We build packaging machines, and operators need to see and hear a machine's state from across the hall. We want a slim signal tower, a stack light, with a steady green light, a flashing yellow light and a pulsing sounder on top.

1. Volume: 20,000 a year. Some machines will want the two lights in reverse order, or only one of them.
2. Each level has its own signal wire and all share one common. A level is on while its wire has voltage. Yellow flashes at 1.5 to 2.5 Hz.
3. Supply is 24 V, AC or DC, within 10%. No level may draw more than 50 mA. Our outputs leak up to 2.5 mA when off, and no level may respond to that.
4. Both lights must be visible from all sides, and a lit level must not make its neighbour look lit.
5. The sounder gives at least 80 dB(A) at 1 m, but no more than 87, because people work beside it.
6. The column is at most 35 mm across and its base at most 70 mm. The top is at most 350 mm above the panel. The lowest light starts at least 140 mm above the panel, to clear our covers.
7. Mass without cable is at most 200 g.
8. It mounts on a flat panel with four M5 screws on a 46 mm circle, around a central cable hole of 12 mm.
9. It arrives with 2 m of cable attached, which withstands a pull of 30 N.
10. Mounted upright, it is sealed to IP65. It works from -20 to +45 °C and is cleaned with water and mild soap.
11. It withstands a sideways push of 40 N at its top and a shock of 40 g.
12. A failed level can be replaced by hand, without tools, with the tower still on the machine.

---

**What loads the column**

I size the column for the push. With the top at 313.5 mm and the base's boss ending at 24 mm, 40 N gives 40 × 0.29 = 11.6 N·m where the column enters the base. As a steady load the shock is milder: 0.155 kg × 9.81 × 40 = 61 N, which at mid-column makes 8.8 N·m. But the column springs, and that can amplify a half-sine shock up to about 1.8 times, to some 16 N·m. Which of the two governs depends on the column's natural frequency, still to be worked out. At the panel the push makes 12.5 N·m. If the base tips about its rim, the most heavily loaded screw carries about 140 N, which is little for an M5.

**Modules that turn, boards that don't**

Item 12 shapes the layout. Each level has to come off by hand and seal again, so I want a threaded joint with an O-ring. M27 × 1.5 with 5.4 mm engaged takes 3.6 turns, and any wire across the joint would twist by as much. I could put four ring tracks and wipers in each joint, but that makes twelve sliding contacts, each carrying at most 80 mA, where a film on a track matters. A central tie rod would avoid the threads, but it takes the middle of the column, where the boards want to stand, and removing one level would loosen them all.

So I separate the electrics from the shells. The boards plug end to end into one spine, 21.2 mm across, and every neck has a bore of at least 21.5 mm. Lenses and sounder housing are covers that turn round the spine and lift off over it. Between boards sits a loose black carrier that keys one board to the next, centres them in the neck and blocks light between levels. The lowest board hangs by two ears in notches in the tube's neck, which stops the spine from turning.

Each light board takes the common and the first signal, and passes the other signals on one pin lower. The lights can therefore swap places. Four pins allow three levels and no more.

A tier is 46 mm high: a 43.8 mm board and the carrier's 2.2 mm deck. The lens is tinted polycarbonate (PC), tough enough for knocks, with 36 internal flutes to spread the light. At 40,000 lenses a year, injection moulding is the clear choice, and one tool serves both tints. The fluted core leaves through the collar inside an unscrewing sleeve, and slides form the neck.

Eight green LEDs in series need about 26 V, more than a low supply gives, so green has two strings of four at 13 V. Yellow's eight need 16 V and stay in one string, switched at 2 Hz by a timer. Bleed resistors of 3.4 to 4.1 kΩ hold 2.5 mA of leakage to 8.5 to 10.3 V, below green's 12 V Zener and yellow's string. A series Zener does the same duty in the sounder. On AC, though, the leakage peaks at 3.5 mA, or 12.0 to 14.5 V where nothing smooths it. That can reach green's Zener, so the bleed resistors and Zeners must be worked out again for AC before release.

**The stalk and its foot**

The tube raises the lights by 133.5 mm. An aluminium tube of 28 × 1.5 mm is strong enough and weighs about 45 g, but it needs a separate threaded neck, hence one more joint to seal. I mould tube and neck as one piece in black PC, at about 57 g. The long core has to withdraw through the neck, so the bore can't widen below it and the wall becomes 4.25 mm. That cools slowly in the mould, which I accept.

The tube ends in a spigot 25 mm across and 13 mm long, bonded into the foot with epoxy that also seals. With its 19.2 mm bore, the spigot's root has a section modulus of about 1,000 mm³, so the push gives 11.6 MPa before any notch effect. At the lowest neck's O-ring groove the moment is 6.1 N·m on 685 mm³, or 8.9 MPa. The peaks lie in the spigot's fillet, the threads, the foot and beside the neck's notches, where only about 1 mm is left under the thread. I estimate 28 MPa at worst under the push, against the 37 MPa that I allow in PC.

Foot and tube could be one moulding, but then the cable gland would have to be tightened at the bottom of a hole some 150 mm deep. As separate pieces, the gland goes into the open foot and is tightened on the cable before the tube covers it. The foot is 62 mm across, moulded in PC, cored and ribbed beneath. A 2 mm nitrile gasket lies in a recess of 1.6 mm, so the panel squeezes it by 20%. Moulded sleeves round the screws reach the panel and stop the squeeze there.

The bought gland is M12 and closes on a 4.8 mm polyurethane-jacketed cable. Its cores are insulated with polypropylene, since plasticiser from PVC can craze PC. Inside the tube they form a three-turn coil with 70 mm of slack, which lets the lowest board rise about 23 mm clear of the neck for soldering. A cable tie holds the cores 14 mm below their pads, so no pull reaches the solder.

**Four kilohertz behind a membrane**

A 20 mm piezo diaphragm is thin enough to ride on top of the spine. It is clamped between a moulded back and cup. The cup's chamber, 17 mm across and 2.2 mm deep with a 6 mm hole, would resonate near 5 kHz alone. The passage and window above it should bring that down to about 4 kHz.

Sound has to get out and water must not get in. A porous PTFE membrane over a 10 mm window does both. It lies on the crest of the housing's roof, and twelve slots drain the slope below. The posts between the slots carry a welded cap that shields the membrane and lets sound out sideways. A 3 mm foam ring, squeezed to 2 mm between cup and roof, leads the sound to the window. It also keeps the boards plugged, yet lets the housing turn.

**Putting it together**

I stick the membrane on the housing and weld the cap. The resonator is built on the sounder board. The gasket and gland go on the foot, the cable is pulled through and the gland tightened, and then the tube is bonded over the cores. A greased O-ring goes on its neck and on each lens's. The lowest board is soldered and tied above the neck, then lowered into its notches. Carriers and boards plug up in plain sight, and each level is tested on AC and DC. The lenses and housing follow over the spine, hand tight at 1 N·m.

**Against the brief**

1. Volume and variants: met. The shells are moulded, and the lights swap or drop out, with the cores soldered in the order of the levels. The sounder always stays on top.
2. Separate signals: met, with four cores. The 2 Hz flash rate and the sounder's pulsing are to be tested.
3. Supply: the levels are rated at 20, 20 and 40 mA. Current and leakage response are to be tested, once the bleed resistors and Zeners are worked out again for AC.
4. Visibility and stray light: to be tested. Each lens's tinted neck stands inside the collar above, so some light can reach that collar. If it makes the level look lit, the collar needs a black band, which isn't in the model yet.
5. Sound: probably missed at first. I estimate 88 to 90 dB(A), uncertain by about 5 dB. Larger series resistors bring it down once samples are measured.
6. Size: met. The column is 31 mm across its collars (at most 35), the foot 62 mm (at most 70) and the height 313.5 mm (at most 350). The green module starts at 157.5 mm (at least 140).
7. Mass: met, about 155 g of the 200 g allowed.
8. Mounting: met, with four 5.3 mm holes on 46 mm and a 14 mm gasket bore round the cable hole.
9. Cable: 2 m is attached. The 30 N pull is to be tested.
10. Sealing and temperature: to be tested. The O-rings are squeezed by about 21%. The installer must put sealing washers under the screws. The boards may reach 95 °C, so their parts are rated to 125 °C. Oil and solvents crack PC, so cleaning stays with soap.
11. Push and shock: to be tested, once the peak stress under the amplified shock is worked out. Hand tightening gives only some 120 N of preload, so a full push can lift a module's shoulder slightly on one side. The O-ring seals radially and should stay squeezed.
12. Replacement: met. Modules unscrew by hand and the boards above the lowest unplug. The cable and gland are fixed for life.

design.py (build123d, millimetres) builds the pieces and their assembly, and ends with product, the parts list, where each made piece names the folder of its shop programs. Its other words: bodies: what moves as one, the first standing still; joins: how the copies of a body hold; order: each copy with the way it comes from, and how far; show: about six seconds of the product at work; stands: false if it is held, hung or bolted down; mounted: what a wall, door or bench holds; yearly: how many are made in a year; spec: the ratings, loads, sizes and flows of such a product; harnesses: wires and cables with their ends, holds and runs, cut to length.

FILE: design.py
"""30 mm stack light: foot, tube, steady green tier, flashing yellow tier and pulsing sounder, 24 V AC/DC."""

from math import radians, tan

from build123d import *


COLUMN_R, COLLAR_R, COLLAR_H = 15, 15.5, 7
DRAFT, DEEP_DRAFT = 1, 0.5  # degrees, on short and on long walls
PLAY, LEAD_IN = 0.1, 0.3

# Foot
FOOT_R, FOOT_EDGE_H, FOOT_ROOT_H, FOOT_EDGE_FILLET = 31, 9.5, 11, 2
BOSS_R, BOSS_H, BOSS_ROOT_FILLET, BOSS_TOP_FILLET = 15, 24, 3, 1.5
HOLES, HOLE_START, HOLE_CIRCLE, HOLE_D = 4, 45, 46, 5.3  # for M5 screws, ISO 273 fine
COUNTERBORE_D, COUNTERBORE_Z = 12, 9
POCKET_R, POCKET_Z, FLOOR_Z = 27.5, 7, 10
RIBS, RIB_T, RIB_Z, GLAND_BOSS_R = 8, 2, 2.5, 8.8
SCREW_BOSS_D, SLEEVE_D = 11, 7.2
RECESS_R, RECESS_H = 30, 1.6
GASKET_R, GASKET_T, GASKET_BORE, GASKET_HOLE_D = RECESS_R - 2 * PLAY, 2, 14, SLEEVE_D + 4 * PLAY

# Cable entry: gland M12 x 1.5, IEC 60423
GLAND_D, CONDUIT_PITCH, GLAND_THREAD, GLAND_H = 12, 1.5, 8, 22
GLAND_AF, GLAND_HEX_H, GLAND_NUT_R, GLAND_NUT_Z, CABLE_D = 15, 3.5, 8.4, 5.5, 4.8

# Tube
TUBE_H = 133.5
SPIGOT_D, SPIGOT_H, SPIGOT_FILLET = 25, 13, 0.6

# Neck and collar of each joint, heights from its shoulder: M27 x 1.5, ISO 261, over an O-ring 25 x 1.5 that is squeezed by 20%
THREAD_D, THREAD_PITCH, NECK_H, NECK_BORE_R, TIP_ROOM = 27, 1.5, 9, 10.75, 0.8
RING_ID, RING_CORD, MOUTH_FLARE = 25, 1.5, 0.4
GROOVE_Z, GROOVE_W, GROOVE_DEPTH, GROOVE_FILLET = 1.1, 2.3, 1.2, 0.7
MOUTH_R = RING_ID / 2 + GROOVE_DEPTH
THREAD_Z = GROOVE_Z + GROOVE_W
NUT_Z, NUT_TOP = THREAD_Z + 2 * PLAY, NECK_H + TIP_ROOM

# Lens
TIER, LENS_R, KNURLS, KNURL_DEPTH = 46, 15.1, 72, 0.15
BORE_R, FUNNEL_H = 12.35, 3
FLUTES, FLUTE_R, FLUTE_DEPTH = 36, 1.3, 0.3

# Carriers: with the boards they form a spine that passes through every neck, so the modules turn round it
SPINE_R, GRIP_R, GRIP_H, DECK_T = 10.6, 8.8, 4, 2.2

# Sounder, heights from the bottom of its collar
HOUSING_R, HOUSING_TAPER = 15.2, 1.25
CAP_D, CAP_Z, CAP_H, CAP_FILLET = 30.5, 59.5, 4.5, 2.5
SLOTS, SLOT_W, SLOT_Z, SLOT_FLOOR_R, ROOF_Z = 12, 3.2, 39.5, 12.2, 51.5
WALL, POST_R, RIDGE_H, RIDGE_W = 2, 12.4, 0.4, 0.6
CREST_R, CREST_Z, ROOF_T, WINDOW_D = 9.3, 54, 1.5, 10
MEMBRANE_D, MEMBRANE_T, TAPE_T = 16, 0.1, 0.2
CHAMBER_R, CHAMBER_H, SOUND_HOLE_D = 8.5, 2.2, 6  # with window and membrane it resonates at 4 kHz
DISC_D, CERAMIC_D, DISC_T = 20, 14, 0.2  # 20 mm piezo diaphragm
CASE_T, BACK_H, LIP_H, LEAD_SLOT_W, LEAD_YS = 1.2, 3.9, 0.6, 2, (-7.5, -4)
FOAM_D, FOAM_BORE, FOAM_T = 17, 11, 3

# Boards, linked by four 0.64 square pins at 2.54 pitch
BOARD_W, BOARD_T, BOARD_CORNER, PLUG_GAP = 21, 1.6, 0.5, 0.5
INPUT_W, INPUT_H, EARS_W, EAR_H, SOUNDER_BOARD_H = 20, 45, 22.8, 3, 34
PINS, PITCH, PIN, CONTACT, PIN_HOLE = 4, 2.54, 0.64, 1.3, 1
PIN_TAIL, PIN_OUT, PIN_BEND, SOCKET_L, WINDOW_PLAY = 3, 6, 1.5, 8.5, 0.3
BUNDLE_D, CORE_PITCH, CORE_ROW, CORE_HOLE = 3.5, 4.2, 19, 0.85  # the cable's four cores of 0.25 mm2
TIE_ROW, TIE_PITCH, TIE_SLOT_L, TIE_SLOT_W = 5, 5.5, 4, 2  # slots for a 2.5 mm cable tie round the cores
LEAD_D, LEAD_PITCH, LEAD_ROW, LEAD_HOLE = 0.8, 3.6, 28, 0.6  # the diaphragm's leads
LIGHT_BOARD_H = TIER - DECK_T
HEADER_ROW = PIN_BEND + PITCH + PLUG_GAP - DECK_T
SOCKET_ROW = PIN_BEND + SOCKET_L  # below the board's top edge
GUIDE_W = BOARD_T + 3 * PLAY

GREEN_Z, YELLOW_Z, SOUNDER_Z = JOINTS = [BOSS_H + TUBE_H + n * TIER for n in range(3)]
DECK_Z = NECK_H - DECK_T  # each deck ends flush with its neck
INPUT_Z = GREEN_Z + DECK_Z - INPUT_H
BACK_Z = SOUNDER_Z + NECK_H + SOUNDER_BOARD_H
DISC_Z = BACK_Z + BACK_H
ON_BASE = (Align.CENTER, Align.CENTER, Align.MIN)

# Wiring: the slack in the cores' coil lifts the input board clear of the tube's neck, to be soldered, tied or replaced
SEAL_Z, JACKET_END, TIE_Z = FLOOR_Z + GLAND_H - 3, FLOOR_Z + GLAND_H + 18, INPUT_Z + TIE_ROW
COIL_BORE, COIL_TURNS, COIL_RAMP, COIL_POINTS = 12, 3, 0.2, 24
SLACK, FAN_L = 70, 19  # in the coil, and the cores' length from the tie to the pads
SPOT_X, LEAD_ABOVE, LEAD_BELOW = -3, 5, 10  # the diaphragm's solder spots, and its leads' lengths on each side of the slot
LEAD_SLOT_Y = sum(LEAD_YS) / 2


def lean(height, angle=DRAFT):
    return height * tan(radians(angle))


def housing_r(z):
    return HOUSING_R - lean(z - COLLAR_H, HOUSING_TAPER)


def section(*corners):
    """Half section of a round piece through corners (r, z), or (r, z, radius) where they are rounded."""
    with BuildSketch(Plane.XZ) as half:
        Polygon(*[corner[:2] for corner in corners], align=None)
        for r, z, radius in (corner for corner in corners if len(corner) == 3):
            fillet(half.vertices().sort_by_distance((r, z, 0))[0], radius)
    return half.sketch


def make_foot():
    socket_r, slope = SPIGOT_D / 2 + PLAY, lean(POCKET_Z)
    with BuildPart() as foot:
        revolve(section(
            (RECESS_R, 0), (FOOT_R, 0), (FOOT_R - lean(FOOT_EDGE_H), FOOT_EDGE_H, FOOT_EDGE_FILLET),
            (BOSS_R + lean(BOSS_H - FOOT_ROOT_H), FOOT_ROOT_H, BOSS_ROOT_FILLET), (BOSS_R, BOSS_H, BOSS_TOP_FILLET),
            (SPIGOT_D / 2 + SPIGOT_FILLET, BOSS_H), (socket_r, BOSS_H - SPIGOT_FILLET),
            (socket_r - lean(BOSS_H - FLOOR_Z, DEEP_DRAFT), FLOOR_Z, 0.8), (GLAND_D / 2, FLOOR_Z), (GLAND_D / 2, RECESS_H),
            (GLAND_BOSS_R, RECESS_H), (GLAND_BOSS_R + slope, POCKET_Z, 1),
            (BOSS_R - 2, POCKET_Z), (BOSS_R - 0.5, POCKET_Z + 1.5, 1), (BOSS_R + 1, POCKET_Z),  # cored under the boss
            (POCKET_R - slope, POCKET_Z, 1), (POCKET_R, RECESS_H), (RECESS_R, RECESS_H)), Axis.Z)
        with BuildSketch(Plane.XY.offset(RIB_Z)):  # ribs
            with PolarLocations((GLAND_BOSS_R + POCKET_R) / 2, RIBS):
                Rectangle(POCKET_R - GLAND_BOSS_R + 1, RIB_T)
        extrude(amount=COUNTERBORE_Z - RIB_Z, taper=-DEEP_DRAFT)
        with Locations((0, 0, RECESS_H)), PolarLocations(HOLE_CIRCLE / 2, HOLES, HOLE_START):  # screw bosses
            Cone(SCREW_BOSS_D / 2, SCREW_BOSS_D / 2 + slope, POCKET_Z, align=ON_BASE)
        with PolarLocations(HOLE_CIRCLE / 2, HOLES, HOLE_START):  # sleeves carry the screws' load past the gasket to the panel
            Cone(SLEEVE_D / 2, SLEEVE_D / 2 + lean(RECESS_H), RECESS_H, align=ON_BASE)
            Cone(HOLE_D / 2 + lean(COUNTERBORE_Z, DEEP_DRAFT), HOLE_D / 2, COUNTERBORE_Z, align=ON_BASE, mode=Mode.SUBTRACT)
        with Locations((0, 0, COUNTERBORE_Z)), PolarLocations(HOLE_CIRCLE / 2, HOLES, HOLE_START):
            Cone(COUNTERBORE_D / 2, COUNTERBORE_D / 2 + slope, POCKET_Z, align=ON_BASE, mode=Mode.SUBTRACT)
    return foot.part


def make_gasket():
    """Drawn free; the machine's panel squeezes it by a fifth, until the foot's rim and sleeves seat."""
    with BuildPart() as gasket:
        with BuildSketch():
            Circle(GASKET_R)
            Circle(GASKET_BORE / 2, mode=Mode.SUBTRACT)
            with PolarLocations(HOLE_CIRCLE / 2, HOLES, HOLE_START):
                Circle(GASKET_HOLE_D / 2, mode=Mode.SUBTRACT)
        extrude(amount=GASKET_T)
    return gasket.part


def neck(z):
    """Corners of the neck on a shoulder at z: past the seal groove and the thread, and back down its bore."""
    land_r, thread_r, tip_r = MOUTH_R - PLAY, THREAD_D / 2, NECK_BORE_R + lean(NECK_H, DEEP_DRAFT)
    return [(r, z + height, *radius) for r, height, *radius in (
        (land_r, 0, LEAD_IN), (land_r, GROOVE_Z), (RING_ID / 2, GROOVE_Z, GROOVE_FILLET), (RING_ID / 2, THREAD_Z, GROOVE_FILLET),
        (thread_r, THREAD_Z), (thread_r, NECK_H - THREAD_PITCH / 2), (thread_r - THREAD_PITCH / 2, NECK_H),
        (tip_r + LEAD_IN, NECK_H), (tip_r, NECK_H - 2 * LEAD_IN), (NECK_BORE_R, 0))]


def collar_bore():
    """Corners inside a collar, from the top down: the thread, the seal's bore and its lead-in of 20 degrees."""
    return [(BORE_R, NUT_TOP), (THREAD_D / 2, NUT_TOP, 0.4), (THREAD_D / 2, NUT_Z),
            (MOUTH_R - lean(GROOVE_W), NUT_Z), (MOUTH_R, GROOVE_Z), (MOUTH_R + MOUTH_FLARE, 0)]


def make_tube():
    """Its bore follows the outside's taper from the neck down, so that one core forms it."""
    tip_r, ear_z = SPIGOT_D / 2 - lean(SPIGOT_H, DEEP_DRAFT), TUBE_H + DECK_Z - EAR_H
    with BuildPart() as tube:
        revolve(section(
            (NECK_BORE_R - lean(TUBE_H + SPIGOT_H, DEEP_DRAFT), -SPIGOT_H), (tip_r, -SPIGOT_H, 0.8), (SPIGOT_D / 2, 0, SPIGOT_FILLET),
            (COLUMN_R - lean(TUBE_H, DEEP_DRAFT), 0, 0.4), (COLUMN_R, TUBE_H), *neck(TUBE_H)), Axis.Z)
        with BuildSketch(Plane.XY.offset(ear_z)):  # notches for the input board's ears carry the spine and keep it from turning
            Rectangle(EARS_W + 3 * PLAY, GUIDE_W)
        extrude(amount=NECK_H, taper=-DEEP_DRAFT, mode=Mode.SUBTRACT)
    return tube.part


def make_lens():
    """Its collar screws on to the neck below until the shoulder seats; its own neck takes the next module."""
    knurl_r, flute_h = COLLAR_R - KNURL_DEPTH, TIER - FUNNEL_H - NUT_TOP
    with BuildPart() as lens:
        with BuildSketch():  # knurled collar
            radii = (COLLAR_R, knurl_r) * KNURLS
            Polygon(*[Vector(r, 0).rotate(Axis.Z, n * 180 / KNURLS) for n, r in enumerate(radii)], align=None)
            Circle(COLUMN_R - 0.5, mode=Mode.SUBTRACT)
        extrude(amount=COLLAR_H, taper=DRAFT)
        revolve(section(  # sleeve
            (LENS_R, 0), (LENS_R + 0.1, COLLAR_H), (LENS_R, COLLAR_H + 0.3, 0.5), (LENS_R - lean(TIER - COLLAR_H, DEEP_DRAFT), TIER),
            *neck(TIER), (BORE_R - lean(flute_h, DEEP_DRAFT), TIER - FUNNEL_H), *collar_bore()), Axis.Z)
        with Locations((0, 0, NUT_TOP)), PolarLocations(BORE_R + FLUTE_DEPTH - FLUTE_R, FLUTES):  # flutes spread the light
            Cone(FLUTE_R, FLUTE_R - lean(flute_h, DEEP_DRAFT), flute_h, align=ON_BASE, mode=Mode.SUBTRACT)
    return lens.part


def skirt():
    """Corners of the ring that stands over a board's top edge, which lies at z = 0."""
    return [(0, 0), (GRIP_R, 0, 0.4), (GRIP_R + lean(GRIP_H), -GRIP_H), (SPINE_R, -GRIP_H)]


def board_slot():
    """The slot across such a ring, with its lead-in."""
    mouth = GUIDE_W / 2 + lean(GRIP_H)
    side = [(GUIDE_W / 2, 0), (mouth, 2 * LEAD_IN - GRIP_H), (mouth + LEAD_IN, -GRIP_H)]
    with BuildPart() as slot:
        with BuildSketch(Plane.YZ):
            Polygon(*side, *[(-y, z) for y, z in side[::-1]], align=None)
        extrude(amount=SPINE_R + 1, both=True)
    return slot.part


def make_carrier():
    """Keys two boards to each other, centres them in a neck and keeps the light in its tier. It is fixed to no module."""
    top = DECK_T + GRIP_H
    with BuildPart() as carrier:
        revolve(section(
            *skirt(), (SPINE_R - lean(top + GRIP_H, DEEP_DRAFT), top, 0.6),
            (GRIP_R + lean(GRIP_H), top), (GRIP_R, DECK_T, 0.4), (0, DECK_T)), Axis.Z)
        add([board_slot(), Pos(0, 0, DECK_T) * Rot(180, 0, 0) * board_slot()], mode=Mode.SUBTRACT)
        with BuildSketch():  # window for the pin header
            with Locations((0, -(BOARD_T + PITCH) / 2)):
                RectangleRounded(PINS * PITCH + 2 * WINDOW_PLAY, PITCH + 2 * WINDOW_PLAY, WINDOW_PLAY)
        extrude(amount=DECK_T, mode=Mode.SUBTRACT)
    return carrier.part


def make_sounder_housing():
    """A cover that turns round the resonator. The membrane closes the window in its crest; the slots drain the roof and leave posts for the cap."""
    post_z, ceiling, funnel_z = CAP_Z + CAP_H - WALL, CREST_Z - ROOF_T, SLOT_Z - WALL
    with BuildPart() as housing:
        revolve(section(
            (COLLAR_R, 0), (COLLAR_R - lean(COLLAR_H), COLLAR_H), (housing_r(COLLAR_H + LEAD_IN), COLLAR_H + LEAD_IN),
            (housing_r(post_z), post_z), (POST_R + lean(post_z - ROOF_Z, DEEP_DRAFT), post_z), (POST_R, ROOF_Z),
            (CREST_R, CREST_Z), (WINDOW_D / 2, CREST_Z), (WINDOW_D / 2, ceiling), (FOAM_D / 2 + LEAD_IN, ceiling),
            (NECK_BORE_R, ROOF_Z - 1, 1), (NECK_BORE_R + lean(ROOF_Z - funnel_z, DEEP_DRAFT), funnel_z, 2),
            (BORE_R - lean(funnel_z - NUT_TOP), funnel_z - FUNNEL_H, 2), *collar_bore()), Axis.Z)
        with BuildSketch(Plane.XY.offset(SLOT_Z)):
            with PolarLocations(SLOT_FLOOR_R, SLOTS, 180 / SLOTS):
                Rectangle(4, SLOT_W, align=(Align.MIN, Align.CENTER))
        extrude(amount=post_z - SLOT_Z, taper=-DEEP_DRAFT, mode=Mode.SUBTRACT)
    return housing.part


def make_cap():
    """It shields the membrane. Its rim locates on the twelve posts; the ridge under it, drawn as moulded, melts into their tops."""
    depth = CAP_H - WALL
    ridge_r = (POST_R + housing_r(CAP_Z + depth)) / 2
    with BuildPart() as cap:
        revolve(section(
            (0, depth), (ridge_r - RIDGE_W / 2, depth), (ridge_r, depth - RIDGE_H), (ridge_r + RIDGE_W / 2, depth),
            (housing_r(CAP_Z + depth) + PLAY / 2, depth), (housing_r(CAP_Z) + PLAY / 2, 0),
            (CAP_D / 2, 0), (CAP_D / 2 - lean(CAP_H), CAP_H, CAP_FILLET), (0, CAP_H)), Axis.Z)
    return cap.part


def make_resonator_back():
    """Sits on the sounder board's top edge; its lip locates the diaphragm and the cup."""
    top, lip_r, rim_r = BACK_H + LIP_H, DISC_D / 2 + PLAY / 2, DISC_D / 2 - 1
    with BuildPart() as back:
        revolve(section(
            *skirt(), (SPINE_R - lean(top + GRIP_H, DEEP_DRAFT), top), (lip_r + lean(LIP_H), top), (lip_r, BACK_H),
            (rim_r, BACK_H), (rim_r - lean(BACK_H), CASE_T, 0.4), (0, CASE_T)), Axis.Z)
        add(board_slot(), mode=Mode.SUBTRACT)
        with BuildSketch():  # way for the two leads
            with Locations((0, LEAD_SLOT_Y)):
                SlotOverall(LEAD_YS[1] - LEAD_YS[0] + 2 * LEAD_D, LEAD_SLOT_W, rotation=90)
        extrude(amount=CASE_T, mode=Mode.SUBTRACT)
    return back.part


def make_resonator_cup():
    """Clamps the diaphragm's rim on the back."""
    top = CHAMBER_H + CASE_T
    with BuildPart() as cup:
        revolve(section(
            (CHAMBER_R, 0), (DISC_D / 2, 0), (DISC_D / 2 - lean(top), top, 1), (SOUND_HOLE_D / 2, top),
            (SOUND_HOLE_D / 2, CHAMBER_H), (CHAMBER_R - lean(CHAMBER_H), CHAMBER_H, 0.5)), Axis.Z)
    return cup.part


def make_foam_ring():
    """Drawn free; the roof squeezes it by a third. It leads the sound to the window and keeps the boards plugged."""
    with BuildPart() as ring:
        Cylinder(FOAM_D / 2, FOAM_T, align=ON_BASE)
        Hole(FOAM_BORE / 2)
    return ring.part


def make_membrane_tape():
    """The adhesive ring on which the membrane is sold."""
    with BuildPart() as tape:
        Cylinder(MEMBRANE_D / 2, TAPE_T, align=ON_BASE)
        Hole(WINDOW_D / 2)
    return tape.part


def make_sound_membrane():
    with BuildPart() as membrane:
        Cylinder(MEMBRANE_D / 2, MEMBRANE_T, align=ON_BASE)
    return membrane.part


def board_outline(height, width=BOARD_W, top_width=BOARD_W):
    """The input board is wider at its top, where its ears hang in the tube's notches."""
    with BuildSketch() as outline:
        Rectangle(width, height, align=(Align.CENTER, Align.MIN))
        with Locations((0, height)):
            Rectangle(top_width, EAR_H, align=(Align.CENTER, Align.MAX))
        fillet(outline.vertices().filter_by_position(Axis.X, -width / 2, width / 2), BOARD_CORNER)
    return outline.sketch


def input_outline():
    """The cores are tied to the bridge between two slots, so that no pull or bending reaches their solder joints."""
    with BuildSketch() as outline:
        add(board_outline(INPUT_H, INPUT_W, EARS_W))
        with Locations((0, TIE_ROW)), GridLocations(TIE_PITCH, 0, 2, 1):
            SlotOverall(TIE_SLOT_L, TIE_SLOT_W, rotation=90, mode=Mode.SUBTRACT)
    return outline.sketch


def bare_board(outline, *rows):
    """rows of holes: (height, count, pitch, diameter)"""
    with BuildPart() as board:
        extrude(outline, BOARD_T)
        for y, count, pitch, d in rows:
            with Locations((0, y, BOARD_T)), GridLocations(pitch, 0, count, 1):
                Hole(d / 2)
    return board.part


def make_input_board():
    return bare_board(input_outline(), (CORE_ROW, PINS, CORE_PITCH, CORE_HOLE), (INPUT_H - SOCKET_ROW, PINS, PITCH, PIN_HOLE))


def make_light_board():
    return bare_board(board_outline(LIGHT_BOARD_H), (HEADER_ROW, PINS, PITCH, PIN_HOLE), (LIGHT_BOARD_H - SOCKET_ROW, PINS, PITCH, PIN_HOLE))


def make_sounder_board():
    return bare_board(board_outline(SOUNDER_BOARD_H), (HEADER_ROW, PINS, PITCH, PIN_HOLE), (LEAD_ROW, 2, LEAD_PITCH, LEAD_HOLE))


def angled_pin(length):
    """Its tail goes through the board at the origin; it is bent to run along +y."""
    with BuildPart() as pin:
        with Locations((0, 0, -PIN_TAIL)):
            Box(PIN, PIN, PIN_TAIL + (PITCH + PIN) / 2, align=ON_BASE)
        with Locations((0, length / 2, PITCH / 2)):
            Box(PIN, length, PIN)
    return pin.part


def make_header_pin():
    return angled_pin(PIN_BEND + PITCH + PIN_OUT)


def make_socket_contact():
    with BuildPart() as contact:
        add(angled_pin(PIN_BEND))
        with Locations((0, PIN_BEND + SOCKET_L / 2, PITCH / 2)):
            Box(CONTACT, SOCKET_L, CONTACT)
        with Locations((0, SOCKET_ROW, PITCH / 2)):
            Box(PIN, PIN_OUT + 0.5, PIN, align=(Align.CENTER, Align.MAX, Align.CENTER), mode=Mode.SUBTRACT)
    return contact.part


def make_insulator(length, channel):
    """The plastic bar of a header or socket, with a square channel for each pin or contact."""
    with BuildPart() as bar:
        with Locations((0, PIN_BEND + length / 2, 0)):
            Box(PINS * PITCH, length, PITCH, align=ON_BASE)
        with Locations((0, PIN_BEND + length / 2, PITCH / 2)), GridLocations(PITCH, 0, PINS, 1):
            Box(channel, length, channel, mode=Mode.SUBTRACT)
    return bar.part


def make_piezo_diaphragm():
    with BuildPart() as diaphragm:
        Cylinder(DISC_D / 2, DISC_T, align=ON_BASE)
        Cylinder(CERAMIC_D / 2, DISC_T, align=(Align.CENTER, Align.CENTER, Align.MAX))
    return diaphragm.part


def make_cable_gland():
    # Body, seal and dome nut as one, tightened on the cable
    with BuildPart() as gland:
        revolve(section(
            (CABLE_D / 2, -GLAND_THREAD), (GLAND_D / 2, -GLAND_THREAD), (GLAND_D / 2, GLAND_NUT_Z),
            (GLAND_NUT_R, GLAND_NUT_Z), (GLAND_NUT_R, GLAND_H, 4.5), (CABLE_D / 2, GLAND_H)), Axis.Z)
        with BuildSketch():
            RegularPolygon(GLAND_AF / 2, 6, major_radius=False)
            Circle(CABLE_D / 2, mode=Mode.SUBTRACT)
        extrude(amount=GLAND_HEX_H)
    return gland.part


def make_o_ring():
    with BuildPart() as ring:
        Torus((RING_ID + RING_CORD) / 2, RING_CORD / 2)
    return ring.part


def upright(z):
    """A board that stands on the axis with its lower edge at z and its top side to the front."""
    return Location((0, BOARD_T / 2, z), (90, 0, 0))


if __name__ == "__main__":
    carrier, lens, light_board = make_carrier(), make_lens(), make_light_board()
    pin, contact, ring = make_header_pin(), make_socket_contact(), make_o_ring()
    header, socket, row = make_insulator(PITCH, PIN), make_insulator(SOCKET_L, CONTACT), GridLocations(PITCH, 0, PINS, 1).locations
    headers = [upright(z + NECK_H) * Pos(0, HEADER_ROW, BOARD_T) * Rot(0, 0, 180) for z in JOINTS]
    sockets = [upright(z + DECK_Z) * Pos(0, -SOCKET_ROW, BOARD_T) for z in JOINTS]
    assembly = Compound(children=[
        Location() * make_foot(),  # Foot-1
        Location() * make_gasket(),  # Gasket-1
        Pos(0, 0, FLOOR_Z) * make_cable_gland(),  # Cable gland-1
        Pos(0, 0, BOSS_H) * make_tube(),  # Tube-1
        *[Pos(0, 0, z + DECK_Z) * carrier for z in JOINTS],  # Carrier
        *[Pos(0, 0, z + GROOVE_Z + GROOVE_W / 2) * ring for z in JOINTS],  # Module O-ring
        Pos(0, 0, GREEN_Z) * lens,  # Green lens-1
        Pos(0, 0, YELLOW_Z) * lens,  # Yellow lens-1
        upright(INPUT_Z) * make_input_board(),  # Input board-1
        upright(GREEN_Z + NECK_H) * light_board,  # Green LED board-1
        upright(YELLOW_Z + NECK_H) * light_board,  # Yellow LED board-1
        upright(SOUNDER_Z + NECK_H) * make_sounder_board(),  # Sounder board-1
        *[place * header for place in headers],  # Pin header
        *[place * way * pin for place in headers for way in row],  # Header pin
        *[place * socket for place in sockets],  # Pin socket
        *[place * way * contact for place in sockets for way in row],  # Socket contact
        Pos(0, 0, BACK_Z) * make_resonator_back(),  # Resonator back-1
        Pos(0, 0, DISC_Z) * make_piezo_diaphragm(),  # Piezo diaphragm-1
        Pos(0, 0, DISC_Z + DISC_T) * make_resonator_cup(),  # Resonator cup-1
        Pos(0, 0, DISC_Z + DISC_T + CHAMBER_H + CASE_T) * make_foam_ring(),  # Foam ring-1
        Pos(0, 0, SOUNDER_Z) * make_sounder_housing(),  # Sounder housing-1
        Pos(0, 0, SOUNDER_Z + CREST_Z) * make_membrane_tape(),  # Membrane tape-1
        Pos(0, 0, SOUNDER_Z + CREST_Z + TAPE_T) * make_sound_membrane(),  # Sound membrane-1
        Pos(0, 0, SOUNDER_Z + CAP_Z) * make_cap(),  # Cap-1
    ])

UP, DOWN, FRONT, REAR, RIGHT = [0, 0, 1], [0, 0, -1], [0, -1, 0], [0, 1, 0], [1, 0, 0]
SPINE_TOP = SOUNDER_Z + CREST_Z
HEADER, SOCKET = (f"right-angle {kind}, {PINS} way, {PITCH} mm, 3 A" for kind in ("pin header", "header socket"))
VENT = f"acoustic vent {MEMBRANE_D} x {WINDOW_D} mm, oil-repellent porous PTFE of 6 g/m2 on an adhesive ring, IP67"
GLAND_PORT = {"male": False, "d": GLAND_D, "pitch": CONDUIT_PITCH, "from": [0, 0, FLOOR_Z], "to": [0, 0, RECESS_H]}
COLLAR_THREAD = {"male": False, "d": THREAD_D, "pitch": THREAD_PITCH, "from": [0, 0, NUT_Z], "to": [0, 0, NUT_TOP]}
TUBE_THREAD, LENS_THREAD = (
    {"male": True, "d": THREAD_D, "pitch": THREAD_PITCH, "from": [0, 0, z + THREAD_Z], "to": [0, 0, z + NECK_H]} for z in (TUBE_H, TIER))


def moulded(folder, finish="black plastic", **more):
    return {"folder": folder, "material": "PC", "finish": finish, **more}


def put(*copies, way=UP, travel=20, **more):
    return {"put": list(copies), "from": way, "travel": travel, **more}


def link(kind, n):
    """The copies of the n-th header or socket: its insulator first, then its pins or contacts."""
    metal = {"header": "Header pin", "socket": "Socket contact"}[kind]
    return [f"Pin {kind}-{n}", *(f"{metal}-{PINS * (n - 1) + k + 1}" for k in range(PINS))]


def coil_point(share):
    """The cores are wound round a rod; the coil opens out from the jacket's end and closes again under the input board."""
    r = (COIL_BORE + BUNDLE_D) / 2 * min(1, share / COIL_RAMP, (1 - share) / COIL_RAMP)
    return list(Vector(0, -r, JACKET_END + share * (INPUT_Z - JACKET_END)).rotate(Axis.Z, 360 * COIL_TURNS * share))


# The supply cable's cores in the order of the input board's pads: net, colour by DIN 47100, amps
CORES = [("COM_IN", "white", 0.08), ("GREEN", "green", 0.02), ("YELLOW", "yellow", 0.02), ("SOUND", "brown", 0.04)]
COIL = [coil_point(n / COIL_POINTS) for n in range(2, COIL_POINTS - 1)]
# One length from the machine to the pads, with no splice. Its cores are insulated with PP, as PVC's plasticiser crazes the tube.
SUPPLY_CABLE = {
    "name": "Supply cable",
    "after": "Cable gland-1",
    "ends": {
        "machine": {"by": "open", "at": [0, 0, 0], "out": UP},  # it goes on through the panel for 2 m, to four ferrules
        "jacket": {"by": "strip", "at": [0, 0, JACKET_END], "along": UP},  # sealed by an adhesive-lined shrink sleeve
        "input": {"board": "Input board-1", "ref": "J1"},
    },
    "holds": {
        "gland": {"by": "Cable gland-1", "at": [0, 0, SEAL_Z], "along": UP},
        "tie": {"tie": "Input board-1", "at": [0, -(BOARD_T + BUNDLE_D) / 2, TIE_Z], "along": UP},
    },
    "runs": [
        ["machine", SEAL_Z, "gland", JACKET_END - SEAL_Z, "jacket"],
        {"via": ["jacket", round(TIE_Z - JACKET_END) + SLACK, *COIL, "tie"], "dressed": True},
        ["tie", FAN_L, "input"],
    ],
    "cables": [{"kind": "4x0.25 yellow PUR cable, 2 m more outside", "d": CABLE_D, "from": "machine", "to": "jacket",
                "cores": [[net, str(pin), str(pin), colour, amps] for pin, (net, colour, amps) in enumerate(CORES, 1)]}],
    "wires": [[net, f"jacket.{pin}", f"input.{pin}", f"0.25 mm2 {colour}", amps] for pin, (net, colour, amps) in enumerate(CORES, 1)],
}

BRASS_SPOT, CERAMIC_SPOT = ([SPOT_X, y, z - LEAD_D / 2] for y, z in zip(LEAD_YS, (DISC_Z, DISC_Z - DISC_T)))
# The leads lie flat on the diaphragm, and stay inside the spine's outline, clear of the housing that turns round it.
DIAPHRAGM_LEADS = {
    "name": "Diaphragm leads",
    "after": "Piezo diaphragm-1",
    "ends": {
        "piezo": {"on": "Piezo diaphragm-1", "by": "lead", "at": [SPOT_X, LEAD_SLOT_Y, CERAMIC_SPOT[2]], "out": RIGHT,
                  "pins": {"brass": BRASS_SPOT, "ceramic": CERAMIC_SPOT}},
        "driver": {"board": "Sounder board-1", "ref": "BZ1", "after": "Resonator cup-1"},
    },
    # A dab of neutral-cure (alkoxy) silicone keeps them from buzzing in the slot and from pulling on the ceramic.
    "holds": {"slot": {"by": "glue", "on": "Resonator back-1", "at": [0, LEAD_SLOT_Y, BACK_Z], "along": DOWN, "after": "Resonator cup-1"}},
    "runs": [["piezo", LEAD_ABOVE, "slot", LEAD_BELOW, "driver"]],
    "wires": [["KICK", "piezo.brass", "driver.1", "AWG32 black silicone", 0.02], ["V+", "piezo.ceramic", "driver.2", "AWG32 red silicone", 0.02]],
}

LINKS = {
    "Input board-1": [link("socket", 1)],
    "Green LED board-1": [link("header", 1), link("socket", 2)],
    "Yellow LED board-1": [link("header", 2), link("socket", 3)],
    "Sounder board-1": [link("header", 3)],
}

product = {
    "name": "30 mm stack light, green and yellow with sounder",
    "yearly": 20000,
    "pieces": {
        "Foot": moulded("foot", threads=[GLAND_PORT]),
        "Tube": moulded("tube", threads=[TUBE_THREAD]),
        "Carrier": moulded("carrier"),
        "Green lens": moulded("lens", "#0c9a14 translucent plastic", threads=[COLLAR_THREAD, LENS_THREAD]),
        "Yellow lens": moulded("lens", "#e6e010 translucent plastic", threads=[COLLAR_THREAD, LENS_THREAD]),
        "Sounder housing": moulded("sounder_housing", threads=[COLLAR_THREAD]),
        "Cap": moulded("cap"),
        "Resonator back": moulded("resonator_back"),
        "Resonator cup": moulded("resonator_cup"),
        "Foam ring": {"folder": "foam_ring", "material": "foam", "finish": "black foam"},
        "Gasket": {"folder": "gasket", "material": "rubber NBR", "finish": "black rubber"},
        "Input board": {"folder": "input_board", "material": "FR4", "finish": "green"},
        "Green LED board": {"folder": "green_board", "material": "FR4", "finish": "white"},
        "Yellow LED board": {"folder": "yellow_board", "material": "FR4", "finish": "white"},
        "Sounder board": {"folder": "sounder_board", "material": "FR4", "finish": "green"},
        "Cable gland": {"bought": "GLAND M12", "material": "PA6", "finish": "light grey plastic"},
        "Module O-ring": {"bought": f"ORING {RING_ID}x{RING_CORD}", "material": "rubber NBR"},  # with a film of silicone grease
        "Sound membrane": {"bought": VENT, "material": "PTFE", "finish": "black plastic", "grams": 0.002},
        "Membrane tape": {"bought": VENT, "material": "PET", "finish": "black plastic", "grams": 0.03},
        "Pin header": {"bought": HEADER, "material": "PBT", "finish": "black plastic", "grams": 0.08},
        "Header pin": {"bought": HEADER, "material": "brass", "finish": "gold", "grams": 0.05},
        "Pin socket": {"bought": SOCKET, "material": "PBT", "finish": "black plastic", "grams": 0.25},
        "Socket contact": {"bought": SOCKET, "material": "phosphor bronze", "finish": "gold", "grams": 0.05},
        "Piezo diaphragm": {"bought": "piezo diaphragm 20 mm, 4 kHz, 20 nF, 80 Vpp, with 20 mm leads AWG32", "material": "brass", "finish": "brass", "grams": 0.8},
    },
    "bodies": {"tower": ["Foot-1"]},
    "joins": [
        ["Gasket-1", "Foot-1", "glue"], ["Foam ring-1", "Resonator cup-1", "glue"], ["Membrane tape-1", "Sounder housing-1", "glue"],  # self-adhesive
        ["Tube-1", "Foot-1", "glue"],  # epoxy in a bond line of 0.1 all round, which also seals
        ["Resonator back-1", "Sounder board-1", "glue"], ["Resonator cup-1", "Resonator back-1", "glue"],
        ["Cap-1", "Sounder housing-1", "weld"],  # ultrasonic
        *[[metal, board, "solder"] for board, links in LINKS.items() for _, *metals in links for metal in metals],
    ],
    "harnesses": [SUPPLY_CABLE, DIAPHRAGM_LEADS],
    "order": [
        {"group": "sounder housing", "steps": [{"put": ["Sounder housing-1"]}, put("Membrane tape-1", "Sound membrane-1"), put("Cap-1")]},
        {"group": "green lens", "steps": [{"put": ["Green lens-1"]}, put("Module O-ring-2")]},
        {"group": "yellow lens", "steps": [{"put": ["Yellow lens-1"]}, put("Module O-ring-3")]},
        *[{"group": board, "steps": [{"put": [board]}, *(put(*copies, way=FRONT) for copies in links)]} for board, links in LINKS.items()],
        {"group": "sounder", "steps": [
            {"put": ["@Sounder board-1"]}, *(put(f"{piece}-1") for piece in ("Resonator back", "Piezo diaphragm", "Resonator cup", "Foam ring"))]},
        # The gland is tightened on the cable with a box spanner, 1.5 N m, before the tube covers it.
        {"put": ["Foot-1"]}, put("Gasket-1", way=DOWN), put("Cable gland-1", travel=BOSS_H), put("Tube-1", travel=BOSS_H), put("Module O-ring-1"),
        # The cores are soldered and tied above the neck; the board is turned as it goes down, so that their coil closes again.
        put("@Input board-1", travel=SLACK),
        # The spine is plugged together in plain sight and tested.
        put("Carrier-1"), put("@Green LED board-1"),
        put("Carrier-2"), put("@Yellow LED board-1"), put("Carrier-3"), put("@sounder"),
        # The modules go over it and are screwed hand tight, 1 N m; they come off again singly or together.
        *[put(f"@{module}", travel=SPINE_TOP - z) for module, z in zip(("green lens", "yellow lens", "sounder housing"), JOINTS)],
    ],
    "show": [{"light": True, "seconds": 2}, *[{"light": on, "seconds": 0.25} for on in (False, True) * 6], {"light": True, "seconds": 1}],
    "stands": False,
    "mounted": ["Foot-1", "Gasket-1"],  # by the installer's four M5 screws on nylon sealing washers, at 0.5 N m
    "spec": {
        "size": [2 * FOOT_R, 2 * FOOT_R, SOUNDER_Z + CAP_Z + CAP_H], "grams": 155, "volts": 24, "watts": 1.9, "ip": 65,
        "mates": [["Foot-1", f"PCD {HOLE_CIRCLE}"]],
        "loads": [
            {"on": "Green lens-1", "newtons": 50, "way": [1, 0, 0], "at": [-COLUMN_R, 0, GREEN_Z + TIER / 2]},
            {"on": "Cap-1", "newtons": 50, "way": FRONT, "at": [0, CAP_D / 2, SOUNDER_Z + CAP_Z + 1]},  # a hand's push
        ],
    },
}
